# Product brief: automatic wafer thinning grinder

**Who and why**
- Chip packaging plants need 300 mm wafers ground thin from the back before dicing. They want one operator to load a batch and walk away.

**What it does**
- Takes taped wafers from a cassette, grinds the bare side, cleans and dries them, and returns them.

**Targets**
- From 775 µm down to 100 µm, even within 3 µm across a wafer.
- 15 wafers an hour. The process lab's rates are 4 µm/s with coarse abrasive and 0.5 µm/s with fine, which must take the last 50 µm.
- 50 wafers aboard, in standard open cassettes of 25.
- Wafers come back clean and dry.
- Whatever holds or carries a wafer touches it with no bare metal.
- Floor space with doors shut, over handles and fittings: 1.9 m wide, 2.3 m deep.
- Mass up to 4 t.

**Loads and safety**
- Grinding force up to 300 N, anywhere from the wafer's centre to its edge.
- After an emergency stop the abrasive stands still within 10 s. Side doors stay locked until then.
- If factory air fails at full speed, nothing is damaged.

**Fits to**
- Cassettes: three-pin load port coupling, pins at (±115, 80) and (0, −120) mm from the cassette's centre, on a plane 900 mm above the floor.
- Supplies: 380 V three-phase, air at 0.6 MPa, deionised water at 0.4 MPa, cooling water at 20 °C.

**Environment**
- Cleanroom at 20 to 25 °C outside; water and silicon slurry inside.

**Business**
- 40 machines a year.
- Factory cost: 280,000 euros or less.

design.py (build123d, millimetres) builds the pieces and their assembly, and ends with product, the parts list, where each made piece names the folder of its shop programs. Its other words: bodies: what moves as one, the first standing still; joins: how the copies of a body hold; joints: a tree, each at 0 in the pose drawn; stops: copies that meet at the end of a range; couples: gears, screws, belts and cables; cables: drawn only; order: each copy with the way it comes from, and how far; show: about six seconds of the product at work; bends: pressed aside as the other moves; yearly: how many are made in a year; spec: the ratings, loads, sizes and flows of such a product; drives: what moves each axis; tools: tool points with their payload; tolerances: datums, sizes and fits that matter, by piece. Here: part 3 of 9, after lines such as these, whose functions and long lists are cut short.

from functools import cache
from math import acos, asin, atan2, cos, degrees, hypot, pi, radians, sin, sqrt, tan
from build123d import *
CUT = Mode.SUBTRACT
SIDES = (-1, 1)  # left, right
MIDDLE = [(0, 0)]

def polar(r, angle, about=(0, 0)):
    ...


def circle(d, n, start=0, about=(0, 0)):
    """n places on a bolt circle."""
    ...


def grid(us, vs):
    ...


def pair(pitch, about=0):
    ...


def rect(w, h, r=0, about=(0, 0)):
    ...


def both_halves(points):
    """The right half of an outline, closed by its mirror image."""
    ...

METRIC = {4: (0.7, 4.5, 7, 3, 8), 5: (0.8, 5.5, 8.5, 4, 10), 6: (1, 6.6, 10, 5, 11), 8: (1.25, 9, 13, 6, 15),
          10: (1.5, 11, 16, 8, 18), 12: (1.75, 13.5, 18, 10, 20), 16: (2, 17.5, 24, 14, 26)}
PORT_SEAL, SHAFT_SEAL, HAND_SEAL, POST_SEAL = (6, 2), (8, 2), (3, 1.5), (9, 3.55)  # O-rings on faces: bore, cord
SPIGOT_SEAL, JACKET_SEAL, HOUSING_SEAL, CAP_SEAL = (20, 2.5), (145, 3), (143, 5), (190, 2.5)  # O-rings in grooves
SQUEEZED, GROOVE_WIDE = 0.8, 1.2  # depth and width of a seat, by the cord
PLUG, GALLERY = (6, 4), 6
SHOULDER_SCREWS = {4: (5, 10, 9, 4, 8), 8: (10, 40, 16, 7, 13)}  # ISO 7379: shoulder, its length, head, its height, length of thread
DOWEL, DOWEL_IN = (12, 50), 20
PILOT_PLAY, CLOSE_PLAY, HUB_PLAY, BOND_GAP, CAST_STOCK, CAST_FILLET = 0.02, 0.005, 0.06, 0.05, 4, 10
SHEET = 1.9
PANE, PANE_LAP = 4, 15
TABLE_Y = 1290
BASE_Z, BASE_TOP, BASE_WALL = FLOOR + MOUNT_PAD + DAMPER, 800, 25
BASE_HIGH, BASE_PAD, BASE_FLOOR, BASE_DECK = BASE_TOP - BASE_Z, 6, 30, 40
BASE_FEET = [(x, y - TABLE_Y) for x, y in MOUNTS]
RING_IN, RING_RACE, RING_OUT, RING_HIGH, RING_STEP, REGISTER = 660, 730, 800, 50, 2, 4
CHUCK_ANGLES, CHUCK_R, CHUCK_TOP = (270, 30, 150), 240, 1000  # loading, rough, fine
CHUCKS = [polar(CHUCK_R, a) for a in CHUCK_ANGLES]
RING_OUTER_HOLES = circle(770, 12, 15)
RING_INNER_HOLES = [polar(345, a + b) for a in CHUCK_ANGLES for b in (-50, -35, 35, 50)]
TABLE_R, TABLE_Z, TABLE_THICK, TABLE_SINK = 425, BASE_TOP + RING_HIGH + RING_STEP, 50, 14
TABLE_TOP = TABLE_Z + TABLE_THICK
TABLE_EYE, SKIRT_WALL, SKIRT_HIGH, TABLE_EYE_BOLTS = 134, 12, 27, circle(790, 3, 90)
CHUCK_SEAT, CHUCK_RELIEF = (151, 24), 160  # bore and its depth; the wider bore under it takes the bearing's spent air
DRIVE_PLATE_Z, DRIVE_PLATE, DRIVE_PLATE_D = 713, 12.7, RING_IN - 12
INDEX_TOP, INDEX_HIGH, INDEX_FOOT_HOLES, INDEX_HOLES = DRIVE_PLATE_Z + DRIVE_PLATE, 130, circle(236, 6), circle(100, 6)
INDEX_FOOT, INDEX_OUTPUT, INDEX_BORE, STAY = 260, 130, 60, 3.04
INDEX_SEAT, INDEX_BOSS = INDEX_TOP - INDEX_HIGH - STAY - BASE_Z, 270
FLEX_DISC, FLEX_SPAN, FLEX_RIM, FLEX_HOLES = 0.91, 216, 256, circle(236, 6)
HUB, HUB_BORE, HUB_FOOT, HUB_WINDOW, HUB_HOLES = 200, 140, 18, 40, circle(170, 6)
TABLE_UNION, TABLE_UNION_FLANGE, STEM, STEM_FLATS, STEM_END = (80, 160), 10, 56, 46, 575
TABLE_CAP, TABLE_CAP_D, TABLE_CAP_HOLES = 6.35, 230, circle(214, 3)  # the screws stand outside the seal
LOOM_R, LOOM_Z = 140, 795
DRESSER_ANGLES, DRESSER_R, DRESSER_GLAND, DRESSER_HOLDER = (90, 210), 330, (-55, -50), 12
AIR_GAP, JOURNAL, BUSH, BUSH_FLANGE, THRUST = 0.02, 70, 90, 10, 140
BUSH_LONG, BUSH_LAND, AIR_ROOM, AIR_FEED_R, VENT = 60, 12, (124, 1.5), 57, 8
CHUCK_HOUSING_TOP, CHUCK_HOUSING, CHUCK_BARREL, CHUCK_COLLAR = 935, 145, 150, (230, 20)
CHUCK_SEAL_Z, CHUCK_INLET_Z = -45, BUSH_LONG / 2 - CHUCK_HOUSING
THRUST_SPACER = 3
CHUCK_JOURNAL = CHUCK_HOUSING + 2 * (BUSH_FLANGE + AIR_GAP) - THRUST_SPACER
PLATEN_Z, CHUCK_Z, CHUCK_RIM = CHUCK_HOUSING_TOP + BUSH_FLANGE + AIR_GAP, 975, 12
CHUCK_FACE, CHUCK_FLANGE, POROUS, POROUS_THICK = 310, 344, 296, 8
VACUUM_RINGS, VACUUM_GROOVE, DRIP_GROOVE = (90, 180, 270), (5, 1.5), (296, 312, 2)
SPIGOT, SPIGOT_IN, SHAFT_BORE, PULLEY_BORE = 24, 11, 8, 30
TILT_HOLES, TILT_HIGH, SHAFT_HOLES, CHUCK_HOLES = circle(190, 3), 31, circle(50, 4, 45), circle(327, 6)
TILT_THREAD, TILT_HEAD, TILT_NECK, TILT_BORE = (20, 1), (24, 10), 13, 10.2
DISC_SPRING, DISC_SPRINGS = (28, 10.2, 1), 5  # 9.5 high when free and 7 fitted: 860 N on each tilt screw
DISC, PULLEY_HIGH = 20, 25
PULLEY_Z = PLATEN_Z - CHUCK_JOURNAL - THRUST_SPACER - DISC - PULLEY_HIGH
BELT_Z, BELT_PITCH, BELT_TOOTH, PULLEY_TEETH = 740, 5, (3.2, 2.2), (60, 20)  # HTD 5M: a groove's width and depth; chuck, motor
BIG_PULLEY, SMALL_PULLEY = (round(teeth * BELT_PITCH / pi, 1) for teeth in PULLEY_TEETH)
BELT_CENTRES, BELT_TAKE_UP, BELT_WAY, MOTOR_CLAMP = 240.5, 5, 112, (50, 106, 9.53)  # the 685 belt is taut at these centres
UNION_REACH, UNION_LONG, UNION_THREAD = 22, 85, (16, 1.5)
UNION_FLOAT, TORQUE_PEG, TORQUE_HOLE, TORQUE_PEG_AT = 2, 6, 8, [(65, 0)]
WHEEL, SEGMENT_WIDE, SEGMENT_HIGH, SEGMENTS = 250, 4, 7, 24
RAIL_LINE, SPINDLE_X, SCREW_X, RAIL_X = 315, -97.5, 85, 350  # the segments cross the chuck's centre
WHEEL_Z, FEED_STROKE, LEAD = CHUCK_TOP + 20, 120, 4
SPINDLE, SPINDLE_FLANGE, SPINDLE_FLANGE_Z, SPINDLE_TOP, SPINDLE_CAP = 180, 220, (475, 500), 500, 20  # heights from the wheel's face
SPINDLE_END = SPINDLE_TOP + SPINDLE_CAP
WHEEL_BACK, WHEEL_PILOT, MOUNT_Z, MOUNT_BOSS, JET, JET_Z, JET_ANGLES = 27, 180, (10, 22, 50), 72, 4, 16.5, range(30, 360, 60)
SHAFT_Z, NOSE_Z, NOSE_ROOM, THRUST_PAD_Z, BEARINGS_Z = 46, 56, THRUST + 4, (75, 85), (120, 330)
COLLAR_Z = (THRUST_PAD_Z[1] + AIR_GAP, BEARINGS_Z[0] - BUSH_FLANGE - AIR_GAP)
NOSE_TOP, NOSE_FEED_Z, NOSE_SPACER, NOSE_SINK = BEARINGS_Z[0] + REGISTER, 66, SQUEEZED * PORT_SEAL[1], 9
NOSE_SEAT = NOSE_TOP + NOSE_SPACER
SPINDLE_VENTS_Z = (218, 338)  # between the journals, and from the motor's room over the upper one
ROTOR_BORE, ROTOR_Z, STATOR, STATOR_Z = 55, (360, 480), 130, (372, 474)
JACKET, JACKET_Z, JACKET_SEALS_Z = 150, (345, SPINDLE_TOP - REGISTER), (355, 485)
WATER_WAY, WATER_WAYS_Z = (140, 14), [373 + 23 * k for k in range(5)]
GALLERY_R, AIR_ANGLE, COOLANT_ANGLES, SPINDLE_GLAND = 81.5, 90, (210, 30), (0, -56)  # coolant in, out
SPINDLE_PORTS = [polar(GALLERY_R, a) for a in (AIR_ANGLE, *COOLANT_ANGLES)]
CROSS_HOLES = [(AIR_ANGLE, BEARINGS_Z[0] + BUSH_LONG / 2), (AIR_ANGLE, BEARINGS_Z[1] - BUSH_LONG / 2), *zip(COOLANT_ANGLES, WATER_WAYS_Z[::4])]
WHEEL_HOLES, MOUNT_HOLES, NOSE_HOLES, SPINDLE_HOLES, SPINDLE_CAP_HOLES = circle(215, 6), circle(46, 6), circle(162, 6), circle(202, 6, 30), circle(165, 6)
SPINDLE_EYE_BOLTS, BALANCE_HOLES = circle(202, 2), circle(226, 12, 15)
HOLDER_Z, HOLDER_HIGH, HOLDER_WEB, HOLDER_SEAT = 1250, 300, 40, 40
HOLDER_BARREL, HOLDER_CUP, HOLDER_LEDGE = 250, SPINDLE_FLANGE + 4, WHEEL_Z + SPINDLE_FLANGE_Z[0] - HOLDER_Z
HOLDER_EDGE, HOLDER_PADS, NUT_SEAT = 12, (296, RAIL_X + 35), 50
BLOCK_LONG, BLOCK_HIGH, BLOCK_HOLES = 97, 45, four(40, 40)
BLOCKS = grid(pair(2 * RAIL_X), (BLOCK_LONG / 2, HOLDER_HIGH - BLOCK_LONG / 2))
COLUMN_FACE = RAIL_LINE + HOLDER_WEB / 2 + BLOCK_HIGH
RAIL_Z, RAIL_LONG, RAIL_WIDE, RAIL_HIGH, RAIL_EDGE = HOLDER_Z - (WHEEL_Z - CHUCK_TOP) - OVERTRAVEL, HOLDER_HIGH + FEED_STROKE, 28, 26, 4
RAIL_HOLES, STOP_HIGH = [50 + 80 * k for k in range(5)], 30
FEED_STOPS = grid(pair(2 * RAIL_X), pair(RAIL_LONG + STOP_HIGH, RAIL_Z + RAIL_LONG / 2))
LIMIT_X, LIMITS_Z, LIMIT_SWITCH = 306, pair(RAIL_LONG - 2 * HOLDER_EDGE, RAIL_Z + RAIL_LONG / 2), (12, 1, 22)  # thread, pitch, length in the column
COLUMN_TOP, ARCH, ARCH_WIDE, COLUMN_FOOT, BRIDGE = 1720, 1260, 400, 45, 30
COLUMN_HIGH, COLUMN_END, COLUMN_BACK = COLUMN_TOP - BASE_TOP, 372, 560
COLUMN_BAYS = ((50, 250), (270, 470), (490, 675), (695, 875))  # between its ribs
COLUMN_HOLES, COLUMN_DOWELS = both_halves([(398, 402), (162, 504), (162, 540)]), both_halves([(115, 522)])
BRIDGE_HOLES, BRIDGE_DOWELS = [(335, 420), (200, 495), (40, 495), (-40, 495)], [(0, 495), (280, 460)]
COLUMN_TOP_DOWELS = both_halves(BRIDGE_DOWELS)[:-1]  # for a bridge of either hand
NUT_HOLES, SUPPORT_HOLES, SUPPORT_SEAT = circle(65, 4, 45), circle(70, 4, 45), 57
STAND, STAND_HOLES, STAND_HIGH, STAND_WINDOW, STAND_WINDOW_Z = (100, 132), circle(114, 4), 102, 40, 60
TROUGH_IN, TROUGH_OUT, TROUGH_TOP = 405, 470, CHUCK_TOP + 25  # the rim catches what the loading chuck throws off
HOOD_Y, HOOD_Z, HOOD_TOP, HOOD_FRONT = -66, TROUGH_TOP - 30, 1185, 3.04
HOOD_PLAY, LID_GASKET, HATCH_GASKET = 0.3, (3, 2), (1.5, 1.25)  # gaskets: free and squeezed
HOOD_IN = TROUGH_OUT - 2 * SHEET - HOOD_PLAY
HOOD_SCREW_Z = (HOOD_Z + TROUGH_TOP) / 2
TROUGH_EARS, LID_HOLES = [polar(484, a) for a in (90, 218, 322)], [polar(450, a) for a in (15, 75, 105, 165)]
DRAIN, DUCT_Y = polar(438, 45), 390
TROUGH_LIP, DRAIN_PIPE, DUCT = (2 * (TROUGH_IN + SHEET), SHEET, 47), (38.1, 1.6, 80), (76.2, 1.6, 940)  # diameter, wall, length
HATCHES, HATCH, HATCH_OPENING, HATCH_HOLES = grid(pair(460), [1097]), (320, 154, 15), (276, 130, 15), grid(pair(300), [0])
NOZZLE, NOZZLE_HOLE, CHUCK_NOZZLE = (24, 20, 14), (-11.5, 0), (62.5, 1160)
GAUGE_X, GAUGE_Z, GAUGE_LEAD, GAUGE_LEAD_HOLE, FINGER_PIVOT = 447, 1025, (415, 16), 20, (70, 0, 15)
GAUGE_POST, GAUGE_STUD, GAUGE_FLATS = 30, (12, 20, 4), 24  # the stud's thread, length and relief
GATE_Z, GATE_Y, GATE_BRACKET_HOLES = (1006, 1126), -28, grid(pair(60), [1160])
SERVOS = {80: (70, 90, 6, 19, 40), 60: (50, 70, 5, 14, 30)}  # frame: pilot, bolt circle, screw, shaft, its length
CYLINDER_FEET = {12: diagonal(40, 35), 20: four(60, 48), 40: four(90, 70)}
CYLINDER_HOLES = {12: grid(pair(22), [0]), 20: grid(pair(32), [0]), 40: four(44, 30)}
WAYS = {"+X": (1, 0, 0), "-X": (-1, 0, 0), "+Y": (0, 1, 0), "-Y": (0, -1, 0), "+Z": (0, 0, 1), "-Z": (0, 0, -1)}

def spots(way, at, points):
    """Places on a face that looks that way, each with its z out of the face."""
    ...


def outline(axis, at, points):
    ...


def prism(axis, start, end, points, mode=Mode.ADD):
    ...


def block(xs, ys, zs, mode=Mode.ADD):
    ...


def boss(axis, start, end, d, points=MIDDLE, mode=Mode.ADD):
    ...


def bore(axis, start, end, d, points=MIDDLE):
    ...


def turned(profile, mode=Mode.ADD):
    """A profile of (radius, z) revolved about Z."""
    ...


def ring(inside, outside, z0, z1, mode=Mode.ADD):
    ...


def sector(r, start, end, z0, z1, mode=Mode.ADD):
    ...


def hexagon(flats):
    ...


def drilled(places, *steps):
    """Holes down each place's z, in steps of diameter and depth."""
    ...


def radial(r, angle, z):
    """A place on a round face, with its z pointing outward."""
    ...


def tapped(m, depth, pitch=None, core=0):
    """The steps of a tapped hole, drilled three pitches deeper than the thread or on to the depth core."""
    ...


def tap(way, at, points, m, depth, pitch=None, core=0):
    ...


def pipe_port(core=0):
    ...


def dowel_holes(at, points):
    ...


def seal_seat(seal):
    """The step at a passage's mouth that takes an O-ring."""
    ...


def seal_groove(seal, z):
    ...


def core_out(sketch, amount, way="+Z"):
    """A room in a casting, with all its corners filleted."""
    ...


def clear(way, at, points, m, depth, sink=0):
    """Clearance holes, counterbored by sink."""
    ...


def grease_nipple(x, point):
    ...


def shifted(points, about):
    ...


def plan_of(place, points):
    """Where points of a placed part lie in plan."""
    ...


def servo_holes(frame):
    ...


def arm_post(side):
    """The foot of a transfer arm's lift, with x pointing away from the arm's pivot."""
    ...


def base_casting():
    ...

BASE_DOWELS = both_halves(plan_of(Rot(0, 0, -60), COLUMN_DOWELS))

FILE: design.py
def make_base():
    with BuildPart() as part:
        add(base_casting())
        block(pair(1400), pair(1400), (0, BASE_HIGH), Mode.INTERSECT)
        bore("Z", BASE_HIGH - REGISTER, BASE_HIGH, RING_OUT)
        bore("Z", INDEX_SEAT, BASE_HIGH, INDEX_BOSS + 10)
        clear("+Z", BASE_FLOOR, BASE_FEET, 16, BASE_FLOOR)
        tap("+Z", INDEX_SEAT, INDEX_FOOT_HOLES, 10, 20)
        tap("+Z", BASE_HIGH - REGISTER, RING_OUTER_HOLES, 10, 20)
        tap("+Z", BASE_HIGH, TROUGH_EARS, 6, 12)
        tap("+Z", BASE_HIGH, grid(pair(2 * GAUGE_X), [0]), GAUGE_STUD[0], GAUGE_STUD[1] + 4)
        tap("+Z", BASE_HIGH, both_halves(plan_of(Rot(0, 0, -60), COLUMN_HOLES)), 16, 28)
        dowel_holes(BASE_HIGH, BASE_DOWELS)
        tap("+Z", BASE_HIGH, both_halves(plan_of(Pos(0, -TABLE_Y) * arm_post(1), CYLINDER_FEET[40])), 8, 22)
    return part.part


def race(play):
    r = RING_RACE / 2 + play
    return [(r, 14), (r + 12, 26), (r, 38)]


def make_outer_ring():
    with BuildPart() as part:
        turned([(RING_RACE / 2 + 0.04, 0), *race(0.04), (RING_RACE / 2 + 0.04, RING_HIGH), (RING_OUT / 2, RING_HIGH, -1), (RING_OUT / 2, 0, -1)])
        clear("+Z", RING_HIGH, RING_OUTER_HOLES, 10, RING_HIGH, 11)
    return part.part


def make_inner_ring():
    with BuildPart() as part:
        turned([(RING_RACE / 2, RING_STEP), *race(0), (RING_RACE / 2, RING_HIGH + RING_STEP), (RING_IN / 2, RING_HIGH + RING_STEP, -1), (RING_IN / 2, RING_STEP, -1)])
        bore("Z", 30, RING_HIGH + RING_STEP, 10, RING_INNER_HOLES)
    return part.part


def make_index_case():
    with BuildPart() as part:
        turned([(30, -INDEX_HIGH), (130, -INDEX_HIGH), (130, 15 - INDEX_HIGH), (105, 15 - INDEX_HIGH), (105, -10, 5), (65.03, -10), (65.03, -35),
                (75.03, -35), (75.03, -55), (30, -55)])
        clear("+Z", 15 - INDEX_HIGH, INDEX_FOOT_HOLES, 10, 15)
    return part.part


def make_index_output():
    with BuildPart() as part:
        turned([(30, 0), (30, -54.95), (75, -54.95), (75, -35.05), (65, -35.05), (65, 0)])
        bore("Z", -20, 0, 10, INDEX_HOLES)
    return part.part


def make_flex_disc():
    """Passes the index drive's torque to the hub, and gives to any error of height or tilt between the drive and the table's bearing."""
    with BuildPart() as part:
        ring(INDEX_BORE, FLEX_RIM, 0, FLEX_DISC)
        clear("+Z", FLEX_DISC, INDEX_HOLES, 10, FLEX_DISC)
        clear("+Z", FLEX_DISC, FLEX_HOLES, 8, FLEX_DISC)
    return part.part


def make_table_union():
    """Rotary distributor and slip ring; it turns with the table, and its flange clamps the flex disc."""
    (d, high), r = TABLE_UNION, STEM / 2 + 0.03
    with BuildPart() as part:
        turned([(r, 0), (INDEX_OUTPUT / 2, 0, 1), (INDEX_OUTPUT / 2, TABLE_UNION_FLANGE, -1), (d / 2, TABLE_UNION_FLANGE), (d / 2, high, -3), (0, high),
                (0, high - 10), (r + 4, high - 10), (r + 4, high - 20), (r, high - 20)])
        clear("+Z", TABLE_UNION_FLANGE, INDEX_HOLES, 10, TABLE_UNION_FLANGE)
    return part.part


def make_union_stem():
    """The distributor's standing half, which reaches down through the index drive."""
    high, r, end = TABLE_UNION[1], STEM / 2, STEM_END - INDEX_TOP - FLEX_DISC
    with BuildPart() as part:
        turned([(0, end), (r, end, -1), (r, high - 19.95), (r + 4, high - 19.95), (r + 4, high - 10.05), (0, high - 10.05)])
        for side in SIDES:
            block(pair(STEM), (side * STEM_FLATS / 2, side * r), (end, end + 30), CUT)
    return part.part


def make_stem_stay():
    """Clamped under the index drive; its slot keeps the distributor's stem from turning."""
    with BuildPart() as part:
        boss("Z", 0, STAY, INDEX_FOOT)
        prism("Z", 0, STAY, rect(INDEX_BORE, STEM_FLATS + 0.2, 3), CUT)
        clear("+Z", STAY, INDEX_FOOT_HOLES, 10, STAY)
    return part.part


def dresser_place(angle):
    return Rot(0, 0, angle) * Pos(DRESSER_R, 0)


def chuck_place(angle):
    return Rot(0, 0, angle) * Pos(CHUCK_R, 0)


def belt_place(angle):
    """A chuck's axis, with x toward its motor."""
    return chuck_place(angle) * Rot(0, 0, 120)


def table_underside():
    """From the eye outward: the hub's register, pilot and seat of the ring bearing, the labyrinth skirt."""
    pilot, skirt = RING_IN / 2 - PILOT_PLAY, TABLE_R - SKIRT_WALL
    return [(TABLE_EYE / 2, REGISTER), (HUB / 2, REGISTER), (HUB / 2, 0), (pilot - 7, 0), (pilot - 7, -10), (pilot - 1, -10), (pilot, -9), (pilot, -REGISTER),
            (RING_RACE / 2 - 2, -REGISTER), (RING_RACE / 2 - 2, 0), (skirt, 0), (skirt, -SKIRT_HIGH), (TABLE_R, -SKIRT_HIGH)]


def table_rim():
    return [(TABLE_R, TABLE_THICK - 3), (TABLE_R - 3, TABLE_THICK)]


def cap_seal_groove():
    inside, cord = CAP_SEAL
    return [p[:2] for p in rect(GROOVE_WIDE * cord, 2 * SQUEEZED * cord, 0, ((inside + cord) / 2, TABLE_THICK))]


def make_index_table():
    with BuildPart() as part:
        turned([*table_underside(), *table_rim(), (TABLE_EYE / 2, TABLE_THICK)])
        turned(cap_seal_groove(), CUT)
        with Locations(*spots("+Z", TABLE_THICK, CHUCKS)):
            CounterSinkHole(CHUCK_SEAT[0] / 2, CHUCK_SEAT[0] / 2 + 2, counter_sink_angle=90)
        bore("Z", 0, TABLE_THICK - CHUCK_SEAT[1], CHUCK_RELIEF, CHUCKS)
        clear("+Z", TABLE_THICK, RING_INNER_HOLES, 10, TABLE_THICK + REGISTER, TABLE_SINK)
        clear("+Z", TABLE_THICK, HUB_HOLES, 8, TABLE_THICK, TABLE_SINK)
        tap("+Z", TABLE_THICK, [p for a in CHUCK_ANGLES for p in plan_of(chuck_place(a), TILT_HOLES)], 8, 16)
        tap("+Z", TABLE_THICK, TABLE_CAP_HOLES + [p for a in DRESSER_ANGLES for p in plan_of(dresser_place(a), CYLINDER_FEET[12])], 4, 12)
        tap("+Z", TABLE_THICK, [p for a in DRESSER_ANGLES for p in plan_of(dresser_place(a), [DRESSER_GLAND])], 16, 14, 1.5, TABLE_THICK)
        tap("+Z", TABLE_THICK, TABLE_EYE_BOLTS, 12, 24)
    return part.part


def make_table_cap():
    with BuildPart() as part:
        boss("Z", 0, TABLE_CAP, TABLE_CAP_D)
        clear("+Z", TABLE_CAP, TABLE_CAP_HOLES, 4, TABLE_CAP)
    return part.part


def make_table_hub():
    """Its foot is recessed over the free span of the flex disc."""
    foot, r = INDEX_TOP + FLEX_DISC, HUB / 2 - HUB_PLAY
    high = TABLE_Z + REGISTER - foot
    with BuildPart() as part:
        turned([(FLEX_SPAN / 2, 0, -1), (FLEX_RIM / 2, 0, -1), (FLEX_RIM / 2, HUB_FOOT, -1), (r, HUB_FOOT, 3), (r, high, -1),
                (HUB_BORE / 2, high, -1), (HUB_BORE / 2, 3, -1), (FLEX_SPAN / 2, 3, 1)])
        drilled([radial(r, a + 60, LOOM_Z - foot) for a in CHUCK_ANGLES], (HUB_WINDOW, 40))  # leads and hoses to the chucks
        tap("+Z", high, HUB_HOLES, 8, 21)
        bore("Z", 0, HUB_FOOT, 8, FLEX_HOLES)  # tapped M8
    return part.part


def make_drive_plate():
    """The chuck motors slide in it to tension their belts. With a motor let down, its belt comes out by the hole under the chuck."""
    with BuildSketch() as slots:
        with Locations(*[belt_place(a) * Pos(BELT_CENTRES, 0) for a in CHUCK_ANGLES]):
            SlotCenterToCenter(BELT_TAKE_UP, SERVOS[80][0] + 0.2)
            with Locations(*servo_holes(80)):
                SlotCenterToCenter(BELT_TAKE_UP, METRIC[6][1])
    with BuildPart() as part:
        ring(FLEX_SPAN, DRIVE_PLATE_D, 0, DRIVE_PLATE)
        extrude(slots.sketch, amount=DRIVE_PLATE, mode=CUT)
        clear("+Z", DRIVE_PLATE, FLEX_HOLES, 8, DRIVE_PLATE)
        bore("Z", 0, DRIVE_PLATE, BELT_WAY, CHUCKS)
        bore("Z", 0, DRIVE_PLATE, 11, circle(2 * LOOM_R, 6, 30))  # a lead or a hose in each
        bore("Z", 0, DRIVE_PLATE, TORQUE_HOLE, [p for a in CHUCK_ANGLES for p in plan_of(chuck_place(a), TORQUE_PEG_AT)])
    return part.part


@cache
def make_motor_clamp():
    """The nut of a chuck motor's four screws."""
    inside, outside, thick = MOTOR_CLAMP
    with BuildPart() as part:
        ring(inside, outside, 0, thick)
        bore("Z", 0, thick, 6, servo_holes(80))  # tapped M6
    return part.part


@cache
def make_dresser_holder():
    with BuildPart() as part:
        turned([(0, 0), (35, 0, -1), (35, DRESSER_HOLDER), (16.9, DRESSER_HOLDER), (16.9, DRESSER_HOLDER + 2, -0.5), (0, DRESSER_HOLDER + 2)])  # its pilot centres the stone
        clear("+Z", DRESSER_HOLDER + 2, CYLINDER_HOLES[12], 4, DRESSER_HOLDER + 2, DRESSER_HOLDER / 2 + 2)
    return part.part


@cache
def make_dressing_stone():
    with BuildPart() as part:
        ring(34, 70, 0, 12)
    return part.part


# ======== Chucks

@cache
def make_air_bush():
    """Porous journal and thrust face in one; air enters by the waist and by the back of the flange.
    A housing's two bushes are bonded while they sit on one ground mandrel, which holds them in line."""
    r = BUSH / 2 - BOND_GAP
    with BuildPart() as part:
        turned([(JOURNAL / 2, -BUSH_LONG, -1), (r, -BUSH_LONG, -1), (r, 0), (THRUST / 2, 0, -0.5), (THRUST / 2, BUSH_FLANGE, -1), (JOURNAL / 2, BUSH_FLANGE, -1)])
        ring(BUSH - 4, BUSH, BUSH_LAND - BUSH_LONG, -BUSH_LAND, CUT)
    return part.part


def air_room(z, inward):
    """Corners of the recess behind a bush's flange, from the housing's end face to its bore."""
    d, deep = AIR_ROOM
    return [(d / 2, z), (d / 2, z + inward * deep), (BUSH / 2, z + inward * deep, -1)]


@cache
def make_chuck_housing():
    r, (collar, thick) = CHUCK_BARREL / 2, CHUCK_COLLAR
    with BuildPart() as part:
        turned([*reversed(air_room(-CHUCK_HOUSING, 1)), (r, -CHUCK_HOUSING, -2), (r, -thick, 1), (collar / 2, -thick, -1), (collar / 2, 0, -1), *air_room(0, -1)])
        seal_groove(HOUSING_SEAL, CHUCK_SEAL_Z)
        bore("Z", -thick, 0, TILT_THREAD[0], TILT_HOLES)  # tapped M20 x 1
        bore("Z", -CHUCK_HOUSING, 0, VENT, [(-AIR_FEED_R, 0)])  # air gallery to both thrust faces
        prism("Z", -BUSH_LAND - 4, 0, rect(12, 14, 4.5, (-BUSH / 2, 0)), CUT)  # and on to the upper waist
        drilled([radial(r, 180, CHUCK_INLET_Z)], (17, 1))
        drilled([radial(r - 1, 180, CHUCK_INLET_Z)], *pipe_port(), (GALLERY, r - JOURNAL / 2))
        drilled([radial(r, 90, -CHUCK_HOUSING / 2)], (VENT, r - JOURNAL / 2))
    return part.part


@cache
def make_tilt_screw():
    """A jack that is turned by a spanner from the side, with the chuck in place; the springs over it keep its thread and foot tight."""
    (flats, head), r = TILT_HEAD, TILT_THREAD[0] / 2
    with BuildPart() as part:
        prism("Z", 0, head, hexagon(flats))
        turned([(0, head), (r - 1, head), (r - 1, TILT_NECK), (r, TILT_NECK), (r, TILT_HIGH, -1), (0, TILT_HIGH)])  # M20 x 1
        bore("Z", 0, TILT_HIGH, TILT_BORE)
    return part.part


@cache
def make_tilt_springs():
    """Disc springs face to face, between the housing's collar and the head of a shoulder screw."""
    outer, inner, thick = DISC_SPRING[0] / 2, DISC_SPRING[1] / 2, DISC_SPRING[2]
    half = (TABLE_TOP + SHOULDER_SCREWS[8][1] - CHUCK_HOUSING_TOP) / DISC_SPRINGS / 2
    disc = [(inner, half - thick), (outer - 1, -half), (outer, -half), (outer, thick - half), (inner + 1, half), (inner, half)]
    with BuildPart() as part:
        for k in range(DISC_SPRINGS):
            turned([(r, (2 * k + 1) * half + (-1) ** k * z) for r, z in disc])
    return part.part


@cache
def make_chuck_shaft():
    """Its spigot centres platen and chuck, and takes the vacuum up to the chuck."""
    end, top = PULLEY_Z - PLATEN_Z, CHUCK_Z + SPIGOT_IN - PLATEN_Z
    r, stub, spigot = JOURNAL / 2 - AIR_GAP, PULLEY_BORE / 2 - PILOT_PLAY, SPIGOT / 2 - PILOT_PLAY
    with BuildPart() as part:
        turned([(0, end), (stub, end, -1), (stub, -CHUCK_JOURNAL, 0.6), (r, -CHUCK_JOURNAL, -1), (r, 0, -1), (spigot, 0, 0.6), (spigot, top - 2.5), (spigot - 1, top), (0, top)])
        seal_groove(SPIGOT_SEAL, top - SPIGOT_IN / 2)
        bore("Z", end, top, SHAFT_BORE)
        tap("-Z", end, MIDDLE, UNION_THREAD[0], 18, UNION_THREAD[1])
        tap("+Z", 0, SHAFT_HOLES, 8, 16)
        tap("-Z", -CHUCK_JOURNAL, SHAFT_HOLES, 6, 14)
    return part.part


@cache
def make_thrust_spacer(stock=0):
    """Ground and lapped, within 0.2 of its drawn thickness, to suit the length measured over the bonded bushes, so that each thrust face has its air gap."""
    with BuildPart() as part:
        ring(PULLEY_BORE + 2, JOURNAL - 2, -stock, THRUST_SPACER + stock)
        bore("Z", -stock, THRUST_SPACER + stock, METRIC[6][1], SHAFT_HOLES)
    return part.part


@cache
def make_thrust_disc():
    with BuildPart() as part:
        turned([(PULLEY_BORE / 2, 0, -1), (THRUST / 2, 0, -1), (THRUST / 2, DISC, -1), (PULLEY_BORE / 2, DISC, -1)])
        clear("+Z", DISC, SHAFT_HOLES, 6, DISC)
    return part.part


@cache
def make_platen():
    high, step, (inner, outer, deep) = CHUCK_Z - PLATEN_Z, 8, DRIP_GROOVE
    with BuildPart() as part:
        turned([(SPIGOT / 2, 0, -1), (THRUST / 2, 0, -1), (THRUST / 2, step, 2), (CHUCK_FLANGE / 2, step, -1), (CHUCK_FLANGE / 2, high, -1), (SPIGOT / 2, high, -1)])
        ring(inner, outer, step, step + deep, CUT)  # water drips off here, short of the bearing
        clear("+Z", high, SHAFT_HOLES, 8, high, 12)
        tap("+Z", high, CHUCK_HOLES, 6, 12)
    return part.part


def face_grooves(diameters, wide, z0, z1, lines=(0, 90)):
    """Ring grooves, and straight ones that join them to the middle."""
    with BuildSketch(Plane.XY.offset(z0)) as grooves:
        for d in reversed(diameters):
            Circle((d + wide) / 2)
            Circle((d - wide) / 2, mode=CUT)
        for angle in lines:
            Rectangle(max(diameters), wide, angle)
    extrude(grooves.sketch, amount=z1 - z0, mode=CUT)


@cache
def make_chuck_frame():
    """Dense alumina, which grows like the porous plate and is ground in place with it."""
    high = CHUCK_TOP - CHUCK_Z
    seat, (wide, deep) = high - POROUS_THICK, VACUUM_GROOVE
    with BuildPart() as part:  # wafer chuck for 300 mm
        turned([(SHAFT_BORE / 2, SPIGOT_IN + 1), (SPIGOT / 2, SPIGOT_IN + 1), (SPIGOT / 2, 2), (SPIGOT / 2 + 1, 0), (CHUCK_FLANGE / 2, 0, -1), (CHUCK_FLANGE / 2, CHUCK_RIM, -1),
                (CHUCK_FACE / 2, CHUCK_RIM, 1), (CHUCK_FACE / 2, high, -0.5), (POROUS / 2, high), (POROUS / 2, seat), (SHAFT_BORE / 2, seat)])
        face_grooves(VACUUM_RINGS, wide, seat - deep, seat)
        clear("+Z", CHUCK_RIM, CHUCK_HOLES, 6, CHUCK_RIM)
    return part.part


@cache
def make_porous_plate():
    with BuildPart() as part:
        boss("Z", 0, POROUS_THICK, POROUS - 0.1)  # open-pored alumina, ground in place to a cone some microns high
    return part.part


def belt_grooves(d, teeth, z0, z1):
    wide, deep = BELT_TOOTH
    with BuildSketch(Plane.XY.offset(z0)) as grooves:
        with PolarLocations(d / 2, teeth):
            SlotOverall(2 * deep, wide)
    extrude(grooves.sketch, amount=z1 - z0, mode=CUT)


@cache
def make_chuck_pulley():
    with BuildPart() as part:
        ring(PULLEY_BORE, BIG_PULLEY, 0, PULLEY_HIGH)
        belt_grooves(BIG_PULLEY, PULLEY_TEETH[0], 0, PULLEY_HIGH)
        clear("+Z", PULLEY_HIGH, SHAFT_HOLES, 6, PULLEY_HIGH)
    return part.part


@cache
def make_motor_pulley():
    r = SMALL_PULLEY / 2
    with BuildPart() as part:
        turned([(9.5, -12), (19, -12), (19, -0.5), (r, -0.5), (r, 15.5), (19, 15.5), (19, 17), (9.5, 17)])
        belt_grooves(SMALL_PULLEY, PULLEY_TEETH[1], -0.5, 15.5)
        bore("X", 0, 19, 5, [(0, -6)])
    return part.part


@cache
def make_chuck_belt():
    """From the chuck at the origin to its motor on +x."""
    angle = degrees(acos((BIG_PULLEY - SMALL_PULLEY) / 2 / BELT_CENTRES))
    with BuildPart() as part:
        for extra, mode in ((3, Mode.ADD), (0, CUT)):
            big = [polar(BIG_PULLEY / 2 + extra, a) for a in (angle, 180, -angle)]
            small = [polar(SMALL_PULLEY / 2 + extra, a, (BELT_CENTRES, 0)) for a in (-angle, 0, angle)]
            with BuildSketch():
                with BuildLine():
                    ThreePointArc(*big)
                    Line(big[2], small[0])
                    ThreePointArc(*small)
                    Line(small[2], big[0])
                make_face()
            extrude(amount=15, dir=(0, 0, 1), mode=mode)
    return part.part


@cache
def make_union_case():
    """Rotary union; z = 0 is the end of the shaft that it feeds. It rides on its rotor, and a peg that is loose in its hole takes the torque."""
    back, face, reach = -UNION_REACH - 6, -UNION_REACH - UNION_FLOAT, TORQUE_PEG_AT[0][0]
    with BuildPart() as part:
        turned([(0, -UNION_LONG), (22, -UNION_LONG, -2), (22, back), (35, back), (35, face), (7.03, face), (7.03, -40), (12.03, -40), (12.03, -50), (0, -50)])
        prism("Z", back, face, [(30, -12), (reach + 7, -7, 6), (reach + 7, 7, 6), (30, 12)])
        boss("Z", face, 8 - UNION_REACH, TORQUE_PEG, TORQUE_PEG_AT)
        drilled(spots("-Z", -UNION_LONG, MIDDLE), *pipe_port(40))
    return part.part


@cache
def make_union_rotor():
    with BuildPart() as part:
        turned([(0, -49.95), (12, -49.95), (12, -40.05), (7, -40.05), (7, -8), (8, -8), (8, 14), (0, 14)])
        prism("Z", -8, 0, hexagon(22))
        bore("Z", -50, 14, 8)
    return part.part


# ======== Portals and feed

def portal_casting():
    """A bridge on two legs, open at the back between its ribs."""
    top, face = COLUMN_HIGH + CAST_STOCK, COLUMN_FACE - RAIL_EDGE - CAST_STOCK
    foot = [(95, 482, 12), (240, 482), (320, COLUMN_FACE + 2), (420, COLUMN_FACE + 2, 8), (420, 424, 8), (190, COLUMN_BACK, 20), (95, COLUMN_BACK, 12)]
    leg_bay = [(222, 508, 20), (297, 408, 20), (338, 408, 12), (338, 620, 12), (222, 620, 12)]
    with BuildPart() as part:
        prism("Z", -CAST_STOCK, top, both_halves([(230, 460, 20), (296, face), (COLUMN_END, face), (COLUMN_END, 446, 10), (180, COLUMN_BACK, 20)]))
        prism("Y", face, 600, rect(ARCH_WIDE, 2 * (ARCH - BASE_TOP), 60), CUT)
        for side in SIDES:
            prism("Z", -CAST_STOCK, COLUMN_FOOT, [(side * x, *rest) for x, *rest in foot])
            for low, high in COLUMN_BAYS:
                core_out(outline("Z", low, [(side * x, *rest) for x, *rest in leg_bay]), high - low)
            for low, high in COLUMN_BAYS[2:]:
                core_out(outline("Z", low, rect(186, 140, 12, (side * 103, COLUMN_BACK))), high - low)
    return part.part


def rail_seat(side):
    """What is milled off a leg: the rail's seat, and the edge that it is pushed against."""
    edge, top = RAIL_X + RAIL_WIDE / 2, COLUMN_FACE - RAIL_EDGE
    return [(side * x, y) for x, y in ((280, top - 20), (280, COLUMN_FACE), (edge, COLUMN_FACE), (edge, top), (COLUMN_END + 10, top), (COLUMN_END + 10, top - 20))]


@cache
def make_portal_column():
    with BuildPart() as part:
        add(portal_casting())
        block(pair(1400), pair(1400), (0, COLUMN_HIGH), Mode.INTERSECT)
        for side in SIDES:
            prism("Z", 0, COLUMN_HIGH, rail_seat(side), CUT)
        clear("+Z", COLUMN_FOOT, COLUMN_HOLES, 16, COLUMN_FOOT)
        bore("Z", 0, COLUMN_FOOT, DOWEL[0], COLUMN_DOWELS)
        tap("-Y", COLUMN_FACE, shifted(grid(pair(2 * RAIL_X), [RAIL_Z + z for z in RAIL_HOLES]) + FEED_STOPS, (0, -BASE_TOP)), 8, 18)
        tap("-Y", COLUMN_FACE, shifted(grid(pair(2 * LIMIT_X), LIMITS_Z), (0, -BASE_TOP)), LIMIT_SWITCH[0], LIMIT_SWITCH[2] + 2, LIMIT_SWITCH[1], 40)
        tap("+Z", COLUMN_HIGH, both_halves(BRIDGE_HOLES[:-1]), 12, 24)  # for a bridge of either hand; the free ones take the lifting eyes
        dowel_holes(COLUMN_HIGH, COLUMN_TOP_DOWELS)
    return part.part


def rail_section(play):
    x = RAIL_WIDE / 2 + play
    return both_halves([(x, 0), (x, -9 - play), (x - 3, -12 - play), (x - 3, -16 + play), (x, -19 + play), (x, -RAIL_HIGH - play)])


def strip_section():
    x, y = RAIL_WIDE / 2, -RAIL_HIGH
    return both_halves([(x, y), (x, y + 2.5), (x - 1.1, y + 2.5), (x - 1.1, y + 2.2), (x - 0.3, y + 2.2), (x - 0.3, y + 0.3)])


@cache
def make_feed_rail():
    with BuildPart() as part:
        prism("Z", 0, RAIL_LONG, rail_section(0))
        prism("Z", 0, RAIL_LONG, strip_section(), CUT)
        clear("-Y", -RAIL_HIGH, grid([0], RAIL_HOLES), 8, RAIL_HIGH, 12)
    return part.part


@cache
def make_rail_cover():
    with BuildPart() as part:
        prism("Z", 0, RAIL_LONG, strip_section())
    return part.part


@cache
def make_feed_block():
    with BuildPart() as part:
        block(pair(60), (-BLOCK_HIGH, -6), pair(70))
        block(pair(58), (2 - BLOCK_HIGH, -6), pair(BLOCK_LONG))  # end caps with wipers
        grease_nipple(29, (-30, 42))
        prism("Z", *pair(BLOCK_LONG), rail_section(0.02), CUT)
        bore("Y", -BLOCK_HIGH, 12 - BLOCK_HIGH, 8, BLOCK_HOLES)
    return part.part


@cache
def make_feed_stop():
    """As wide as the rail, so that the seat's edge keeps it from turning."""
    with BuildPart() as part:
        prism("Y", -RAIL_HIGH, 0, rect(RAIL_WIDE, STOP_HIGH, -1))
        clear("-Y", -RAIL_HIGH, MIDDLE, 8, RAIL_HIGH, 10)
    return part.part


@cache
def make_limit_switch():
    """Inductive; z = 0 is the face under its lock nut."""
    d, _, inside = LIMIT_SWITCH
    with BuildPart() as part:
        turned([(0, -inside), (d / 2, -inside, -0.5), (d / 2, BLOCK_HIGH - 7), (d / 2 - 1, BLOCK_HIGH - 7), (d / 2 - 1, BLOCK_HIGH - 2), (0, BLOCK_HIGH - 2)])
        prism("Z", 0, 4, hexagon(17))
    return part.part

def holder_casting():
    """Two barrels on a web with a flange above and below; alike on both faces, so that it serves either portal."""
    spindle, screw, (pad, end) = (SPINDLE_X, 0), (SCREW_X, 0), HOLDER_PADS
    low, high, flange = HOLDER_EDGE, HOLDER_HIGH - HOLDER_EDGE, 22
    with BuildSketch(Plane.XY.offset(low)) as web:
        Rectangle(2 * end, HOLDER_WEB - 10)
        for at, d in ((spindle, HOLDER_BARREL), (screw, NUT_SEAT + 40)):
            with Locations(at):
                Circle(d / 2)
        fillet(web.vertices().filter_by_position(Axis.X, -pad, pad), 6)
    with BuildPart() as part:
        extrude(web.sketch, amount=high - low)
        for z in (low, high - flange):
            prism("Z", z, z + flange, both_halves([(150, -62, 60), (pad, -17), (pad, 17), (150, 62, 60)]))
        for side in SIDES:
            prism("Y", *pair(HOLDER_WEB + 2 * CAST_STOCK), rect(end - pad, high - low, 0, (side * (pad + end) / 2, HOLDER_HIGH / 2)))
        for at, outside, inside, way, end in ((spindle, HOLDER_BARREL, SPINDLE, "-Z", -CAST_STOCK), (screw, NUT_SEAT + 40, NUT_SEAT, "+Z", HOLDER_HIGH + CAST_STOCK)):
            boss("Z", -CAST_STOCK, HOLDER_HIGH + CAST_STOCK, outside, [at])
            with Locations(*spots(way, end, [at])):  # cored, with a lead-in
                CounterSinkHole(inside / 2 - CAST_STOCK, inside / 2 + CAST_STOCK + 2, counter_sink_angle=90)
        bore("Z", HOLDER_SEAT, HOLDER_LEDGE - HOLDER_SEAT, SPINDLE + 24, [spindle])
        bore("Z", HOLDER_LEDGE + CAST_STOCK, HOLDER_HIGH + CAST_STOCK, HOLDER_CUP - 2 * CAST_STOCK, [spindle])
        bore("Y", *pair(HOLDER_BARREL), 30, [(SPINDLE_X, WHEEL_Z + SPINDLE_VENTS_Z[1] - HOLDER_Z)])  # lets the spindle's spent air out
        prism("Y", *pair(HOLDER_WEB), rect(100, 140, 30, (215, HOLDER_HIGH / 2)), CUT)
    return part.part


@cache
def make_spindle_holder():
    """The spindle hangs by its flange in two seats, and lifts out past the feed bridge once its wheel mount is off."""
    spindle, screw = (SPINDLE_X, 0), (SCREW_X, 0)
    with BuildPart() as part:
        add(holder_casting())
        block(pair(1400), pair(1400), (0, HOLDER_HIGH), Mode.INTERSECT)
        for end, face in grid(SIDES, SIDES):
            block([end * x for x in HOLDER_PADS], (face * HOLDER_WEB / 2, face * HOLDER_WEB), (0, HOLDER_HIGH), CUT)
        bore("Z", 0, HOLDER_HIGH, SPINDLE, [spindle])
        bore("Z", HOLDER_LEDGE, HOLDER_HIGH, HOLDER_CUP, [spindle])
        bore("Z", 0, HOLDER_HIGH, NUT_SEAT, [screw])
        clear("-Y", -HOLDER_WEB / 2, [p for at in BLOCKS for p in shifted(BLOCK_HOLES, at)], 8, HOLDER_WEB)
        tap("+Z", HOLDER_LEDGE, shifted(SPINDLE_HOLES, spindle), 8, 18)
        tap("+Z", HOLDER_HIGH, shifted(NUT_HOLES, screw), 8, 16)
    return part.part


@cache
def make_feed_bridge():
    """Turned over for the left portal; cut back over the spindle, whose hoses rise there."""
    screw, nose, back = (SCREW_X, RAIL_LINE), RAIL_LINE - 70, 518
    with BuildPart() as part:
        prism("Z", *pair(BRIDGE), [(-70, 460, 15), (SCREW_X - 70, 460, 40), (SCREW_X - 70, nose, 20), (SCREW_X + 75, nose, 20), (260, COLUMN_FACE, 30),
                                   (COLUMN_END, COLUMN_FACE, 5), (COLUMN_END, 446, 10), (250, back, 20), (-70, back, 15)])
        bore("Z", *pair(BRIDGE), SUPPORT_SEAT, [screw])
        bore("Z", *pair(BRIDGE), 6, shifted(SUPPORT_HOLES, screw))  # tapped M6
        bore("Z", *pair(BRIDGE), 8, shifted(STAND_HOLES, screw))  # tapped M8
        bore("Z", *pair(BRIDGE), DOWEL[0], BRIDGE_DOWELS)
        clear("+Z", BRIDGE / 2, BRIDGE_HOLES, 12, BRIDGE)
    return part.part


@cache
def make_ball_screw():
    """z = 0 is the top of the bridge."""
    with BuildPart() as part:
        turned([(0, -280), (16, -280), (16, -30), (10, -30), (10, 33), (8.5, 33), (8.5, 58), (0, 58)])
    return part.part


@cache
def make_ball_nut():
    with BuildPart() as part:
        turned([(16.03, -34), (NUT_SEAT / 2 - PILOT_PLAY, -34, -1), (NUT_SEAT / 2 - PILOT_PLAY, 0), (40, 0), (40, 12), (16.03, 12)])
        grease_nipple(40, (0, 6))
        clear("+Z", 12, NUT_HOLES, 8, 12)
    return part.part


@cache
def make_support_case():
    with BuildPart() as part:
        prism("Z", 0, 21, rect(68, 68, 8))
        boss("Z", -29, 0, SUPPORT_SEAT - 2 * PILOT_PLAY)
        bore("Z", -29, 21, 30.06)
        bore("Z", -18, 10, 38.06)
        clear("+Z", 21, SUPPORT_HOLES, 6, 21, 7)
    return part.part


@cache
def make_support_sleeve():
    """Inner rings, spacers and lock nut of the screw's fixed bearing."""
    with BuildPart() as part:
        turned([(10, -30), (15, -30), (15, -17.98), (19, -17.98), (19, 9.98), (15, 9.98), (15, 22), (17, 22), (17, 33), (10, 33)])
    return part.part


@cache
def make_coupling():
    with BuildPart() as part:
        turned([(8.5, 36), (22, 36), (22, 56), (17, 56), (17, 66), (22, 66), (22, 86), (9.5, 86), (9.5, 60), (8.5, 60)])
    return part.part


@cache
def make_motor_stand():
    (inner, outer), pilot, roof = (d / 2 for d in STAND), SERVOS[80][0] / 2, STAND_HIGH - 14
    with BuildPart() as part:
        turned([(inner, 0, -1), (outer, 0, -1), (outer, STAND_HIGH, -1), (pilot, STAND_HIGH, -0.5), (pilot, roof, -0.5), (inner, roof, 1)])
        drilled([radial(outer, a, STAND_WINDOW_Z) for a in (45, 225)], (STAND_WINDOW, 30))  # reach to the coupling
        clear("+Z", STAND_HIGH, STAND_HOLES, 8, STAND_HIGH)
        bore("Z", roof, STAND_HIGH, 6, servo_holes(80))  # tapped M6
    return part.part


# ======== Grinding spindle, with heights from the face of the wheel

def cross_holes(holes, to):
    """Radial drillings through a gallery in to that radius, each closed by a plug."""
    drilled([radial(SPINDLE / 2, *at) for at in holes], *tapped(PLUG[0], PLUG[1] + 1.7, core=SPINDLE / 2 - to))


@cache
def make_spindle_housing():
    r, pilot, (low, high) = SPINDLE / 2 - PILOT_PLAY, NOSE_ROOM / 2 - PILOT_PLAY, SPINDLE_FLANGE_Z
    with BuildPart() as part:
        turned([*reversed(air_room(BEARINGS_Z[0], 1)), (pilot, BEARINGS_Z[0], -0.5), (pilot, NOSE_SEAT), (r, NOSE_SEAT, -0.5), (r, low), (SPINDLE_FLANGE / 2, low, -1),
                (SPINDLE_FLANGE / 2, high, -1), (JACKET / 2, SPINDLE_TOP, -1), (JACKET / 2, JACKET_Z[0]),
                (NOSE_ROOM / 2, JACKET_Z[0]), (NOSE_ROOM / 2, BEARINGS_Z[1]), (BUSH / 2, BEARINGS_Z[1], -1)])
        clear("+Z", high, SPINDLE_HOLES, 8, high - low)
        tap("+Z", high, SPINDLE_EYE_BOLTS, 8, 16)
        tap("-Z", NOSE_SEAT, NOSE_HOLES, 6, 14)
        tap("+Z", SPINDLE_TOP, SPINDLE_CAP_HOLES, 6, 12)
        for at, z in zip(SPINDLE_PORTS, (NOSE_SEAT, WATER_WAYS_Z[0] - 4, WATER_WAYS_Z[-1] - 4)):
            bore("Z", z, SPINDLE_TOP, GALLERY, [at])
        cross_holes(CROSS_HOLES[:2], JOURNAL / 2)
        cross_holes(CROSS_HOLES[2:], STATOR / 2)
        bore("Z", BEARINGS_Z[0], CROSS_HOLES[0][1], 4, [polar(AIR_FEED_R, AIR_ANGLE)])  # air to the upper thrust face
        drilled([radial(SPINDLE / 2, 0, z) for z in SPINDLE_VENTS_Z], (VENT, (SPINDLE - JOURNAL) / 2))
    return part.part


@cache
def make_spindle_nose():
    """Spent air blows out through the gap round the shaft and keeps the slurry out."""
    gap, floor = JOURNAL / 2 + 0.2, THRUST_PAD_Z[0]
    with BuildPart() as part:
        turned([(gap, NOSE_Z, -0.5), (SPINDLE / 2, NOSE_Z, 2), (SPINDLE / 2, NOSE_TOP, -0.5), (NOSE_ROOM / 2, NOSE_TOP, -1), (NOSE_ROOM / 2, floor), (gap, floor, -0.5)])
        clear("-Z", NOSE_Z, NOSE_HOLES, 6, NOSE_TOP - NOSE_Z, NOSE_SINK)
        drilled(spots("+Z", NOSE_TOP, SPINDLE_PORTS[:1]), (GALLERY, NOSE_TOP - NOSE_FEED_Z + 4))
        cross_holes([(AIR_ANGLE, NOSE_FEED_Z)], AIR_FEED_R - 4)
        bore("Z", NOSE_FEED_Z, floor, 4, [polar(AIR_FEED_R, AIR_ANGLE)])  # air to the thrust pad
        drilled([radial(SPINDLE / 2, -AIR_ANGLE, sum(COLLAR_Z) / 2)], (GALLERY, 20))  # vent of the collar's rim
    return part.part


@cache
def make_nose_spacer(stock=0):
    """Lapped to suit the bonded bush and pad, so that the shaft's collar has its air gap on both faces; it holds the gallery's O-ring."""
    ends = -stock, NOSE_SPACER + stock
    with BuildPart() as part:
        ring(NOSE_ROOM + 0.2, SPINDLE - 1, *ends)
        bore("Z", *ends, METRIC[6][1], NOSE_HOLES)
        bore("Z", *ends, seal_seat(PORT_SEAL)[0], SPINDLE_PORTS[:1])
    return part.part


@cache
def make_thrust_pad():
    (low, high), inner, outer = THRUST_PAD_Z, JOURNAL / 2 + 2, NOSE_ROOM / 2 - 0.05
    with BuildPart() as part:
        turned([(inner, low, -0.5), (outer, low, -1), (outer, high, -0.5), (inner, high, -0.5)])
        ring(2 * AIR_FEED_R - 20, AIR_ROOM[0], low, low + AIR_ROOM[1], CUT)  # air reservoir
    return part.part


@cache
def make_spindle_shaft():
    r, seat, end = JOURNAL / 2 - AIR_GAP, ROTOR_BORE / 2 + 0.02, SPINDLE_END - UNION_REACH
    with BuildPart() as part:
        turned([(0, SHAFT_Z), (r, SHAFT_Z, -1), (r, COLLAR_Z[0], 0.6), (THRUST / 2, COLLAR_Z[0], -1), (THRUST / 2, COLLAR_Z[1], -1), (r, COLLAR_Z[1], 0.6), (r, ROTOR_Z[0], -2),
                (seat, ROTOR_Z[0], 0.6), (seat, ROTOR_Z[1], -2), (20, ROTOR_Z[1], 1), (20, end, -1), (0, end)])
        bore("Z", SHAFT_Z, end, SHAFT_BORE)  # grinding water
        tap("+Z", end, MIDDLE, UNION_THREAD[0], 18, UNION_THREAD[1])
        tap("-Z", SHAFT_Z, MOUNT_HOLES, 8, 16)
    return part.part


@cache
def make_cooling_jacket():
    r, (low, high), (root, wide) = JACKET / 2 - 0.03, JACKET_Z, WATER_WAY
    with BuildPart() as part:
        turned([(STATOR / 2 - 2, low, -0.5), (r, low, -1), (r, high, -0.5), (STATOR / 2, high, -1), (STATOR / 2, STATOR_Z[0]), (STATOR / 2 - 2, STATOR_Z[0])])
        for z in JACKET_SEALS_Z:
            seal_groove(JACKET_SEAL, z)
        for z in WATER_WAYS_Z:
            ring(root, JACKET, *pair(wide, z), CUT)
        for k, between in enumerate(zip(WATER_WAYS_Z, WATER_WAYS_Z[1:])):  # the water crosses to the next groove on alternate sides
            block(((-1) ** k * root / 2, (-1) ** k * JACKET), pair(JACKET), between, CUT)
    return part.part


@cache
def make_spindle_stator():
    r, (low, high) = STATOR / 2 - PILOT_PLAY, STATOR_Z
    with BuildPart() as part:
        turned([(44, low - 20, 4), (62, low - 20, 4), (62, low), (r, low, -0.5), (r, high), (62, high), (62, high + 20, 4), (44, high + 20, 4), (44, high), (40.4, high), (40.4, low), (44, low)])
    return part.part


@cache
def make_spindle_rotor():
    with BuildPart() as part:
        turned([(ROTOR_BORE / 2, ROTOR_Z[0], -1), (40, ROTOR_Z[0], -1), (40, ROTOR_Z[1], -1), (ROTOR_BORE / 2, ROTOR_Z[1], -1)])
    return part.part


@cache
def make_spindle_cap():
    """Its pilot holds the jacket down; bearing air, coolant and the motor's cable all enter here."""
    pilot, r = JACKET / 2 - PILOT_PLAY, SPINDLE / 2 - 0.5
    with BuildPart() as part:
        turned([(22, -REGISTER, -0.5), (pilot, -REGISTER, -0.5), (pilot, 0), (r, 0, -0.5), (r, SPINDLE_CAP, -0.5), (22, SPINDLE_CAP, -0.5)])
        clear("+Z", SPINDLE_CAP, SPINDLE_CAP_HOLES, 6, SPINDLE_CAP)
        drilled(spots("+Z", SPINDLE_CAP, TORQUE_PEG_AT), (TORQUE_HOLE, 10))
        drilled(spots("+Z", SPINDLE_CAP, SPINDLE_PORTS), *pipe_port(), (GALLERY, SPINDLE_CAP))
        drilled(spots("-Z", 0, SPINDLE_PORTS), seal_seat(PORT_SEAL))
        tap("+Z", SPINDLE_CAP, [SPINDLE_GLAND], 25, 14, 1.5, SPINDLE_CAP + REGISTER)
    return part.part


@cache
def make_wheel_mount():
    """Water from the shaft leaves by six jets against the wheel's cone. Set screws in the ring of holes trim the balance after each change of wheel."""
    (tip, face, back), pilot, seat = MOUNT_Z, WHEEL_PILOT / 2 - PILOT_PLAY, JOURNAL / 2 - AIR_GAP + CLOSE_PLAY
    with BuildPart() as part:
        turned([(0, tip), (MOUNT_BOSS / 2, tip, -1), (MOUNT_BOSS / 2, face, 1), (pilot, face, -1), (pilot, WHEEL_BACK), (WHEEL / 2, WHEEL_BACK, -0.5), (WHEEL / 2, back, 2),
                (seat, back, -0.5), (seat, SHAFT_Z), (0, SHAFT_Z)])
        drilled(spots("+Z", SHAFT_Z, MIDDLE), seal_seat(SHAFT_SEAL), (SHAFT_BORE, SHAFT_Z - JET_Z + 2.5))
        drilled([radial(MOUNT_BOSS / 2, a, JET_Z) for a in JET_ANGLES], (JET, MOUNT_BOSS / 2 - 2))
        clear("-Z", tip, MOUNT_HOLES, 8, SHAFT_Z - tip, SHAFT_Z - 15 - tip)
        clear("+Z", back, WHEEL_HOLES, 8, back - WHEEL_BACK, 10)
        tap("+Z", back, BALANCE_HOLES, 6, 12)
    return part.part


@cache
def make_wheel_ring():
    """The cone leads the water to the segments; the lip holds them against their own pull."""
    inner, lip, outer = WHEEL_PILOT / 2, WHEEL / 2 + BOND_GAP, WHEEL / 2 + 2
    with BuildPart() as part:
        turned([(inner, WHEEL_BACK, -1), (inner, 20), (inner + 10, SEGMENT_HIGH), (lip, SEGMENT_HIGH), (lip, SEGMENT_HIGH - 2), (outer, SEGMENT_HIGH - 2, -0.5), (outer, WHEEL_BACK, -1)])
        tap("+Z", WHEEL_BACK, WHEEL_HOLES, 8, 14, core=16.5)
    return part.part


@cache
def make_segment():
    """A diamond crown: teeth on an unbroken foot."""
    with BuildPart() as part:
        turned([(WHEEL / 2 - SEGMENT_WIDE, 0), (WHEEL / 2, 0), (WHEEL / 2, SEGMENT_HIGH, -0.4), (WHEEL / 2 - SEGMENT_WIDE, SEGMENT_HIGH)])
        with PolarLocations(WHEEL / 2, SEGMENTS):
            Box(4 * SEGMENT_WIDE, SEGMENT_WIDE, 2 * (SEGMENT_HIGH - 2), mode=CUT)
    return part.part


# ======== Splash chamber, gate and gauges

def spindle_axis(side):
    return plan_of(Rot(0, 0, -60 * side), [(side * SPINDLE_X, RAIL_LINE)])[0]


def make_trough_floor():
    with BuildPart() as part:
        ring(2 * TROUGH_IN, 2 * TROUGH_OUT, 0, SHEET)
        for x, y in TROUGH_EARS:
            with Locations(Pos(x, y) * Rot(0, 0, degrees(atan2(y, x)))):
                block((-20, 10), pair(24), (0, SHEET))
        clear("+Z", SHEET, TROUGH_EARS, 6, SHEET)
        clear("+Z", SHEET, grid(pair(2 * GAUGE_X), [0]), 12, SHEET)
        bore("Z", 0, SHEET, DRAIN_PIPE[0] - 2 * DRAIN_PIPE[1], [DRAIN])
    return part.part


def make_trough_wall():
    with BuildPart() as part:
        ring(2 * (TROUGH_OUT - SHEET), 2 * TROUGH_OUT, 0, TROUGH_TOP - BASE_TOP - SHEET)
        for way in ("+X", "+Y", "-X"):
            clear(way, TROUGH_OUT * sum(WAYS[way]), [(0, HOOD_SCREW_Z - BASE_TOP - SHEET)], 4, 2 * SHEET)
    return part.part


@cache
def make_pipe(d, wall, length):
    with BuildPart() as part:
        ring(d - 2 * wall, d, 0, length)
    return part.part


def make_hood_wall():
    with BuildPart() as part:
        ring(2 * HOOD_IN, 2 * (HOOD_IN + SHEET), 0, HOOD_TOP - HOOD_Z)
        start = degrees(asin(-HOOD_Y / HOOD_IN))
        sector(TROUGH_OUT, 180 + start, 360 - start, 0, HOOD_TOP - HOOD_Z, CUT)
        for axis in "XY":
            bore(axis, -TROUGH_OUT, TROUGH_OUT, 4, [(0, HOOD_SCREW_Z - HOOD_Z)])  # tapped M4
    return part.part


def make_hood_front():
    edge = round(sqrt(HOOD_IN ** 2 - HOOD_Y ** 2), 1)
    with BuildPart() as part:
        prism("Y", 0, HOOD_FRONT, both_halves([(TABLE_R, CHUCK_TOP + 10, 5), (TABLE_R, TABLE_Z), (edge, TABLE_Z), (edge, HOOD_TOP)]))
        for at in HATCHES:  # wheels are changed through these
            prism("Y", 0, HOOD_FRONT, rect(*HATCH_OPENING, at), CUT)
            bore("Y", 0, HOOD_FRONT, 4, shifted(HATCH_HOLES, at))  # tapped M4
        bore("Y", 0, HOOD_FRONT, 4, shifted([NOZZLE_HOLE], CHUCK_NOZZLE))  # tapped M4
        clear("-Y", 0, GATE_BRACKET_HOLES, 5, HOOD_FRONT)
    return part.part


@cache
def make_hatch():
    with BuildPart() as part:
        prism("Y", -PANE, 0, rect(*HATCH))
        clear("+Y", 0, HATCH_HOLES, 4, PANE)
    return part.part


@cache
def make_hatch_gasket():
    with BuildPart() as part:
        prism("Y", -HATCH_GASKET[0], 0, rect(*HATCH))
        prism("Y", -HATCH_GASKET[0], 0, rect(*HATCH_OPENING), CUT)
        clear("+Y", 0, HATCH_HOLES, 4, HATCH_GASKET[0])
    return part.part


def rim_shape(thick, hole):
    with BuildPart() as part:
        ring(2 * HOOD_IN - 16, 2 * HOOD_IN, 0, thick)
        boss("Z", 0, thick, 26, LID_HOLES)
        block(pair(1000), (-500, HOOD_Y + HOOD_FRONT), (0, thick), CUT)
        bore("Z", 0, thick, hole, LID_HOLES)
    return part.part
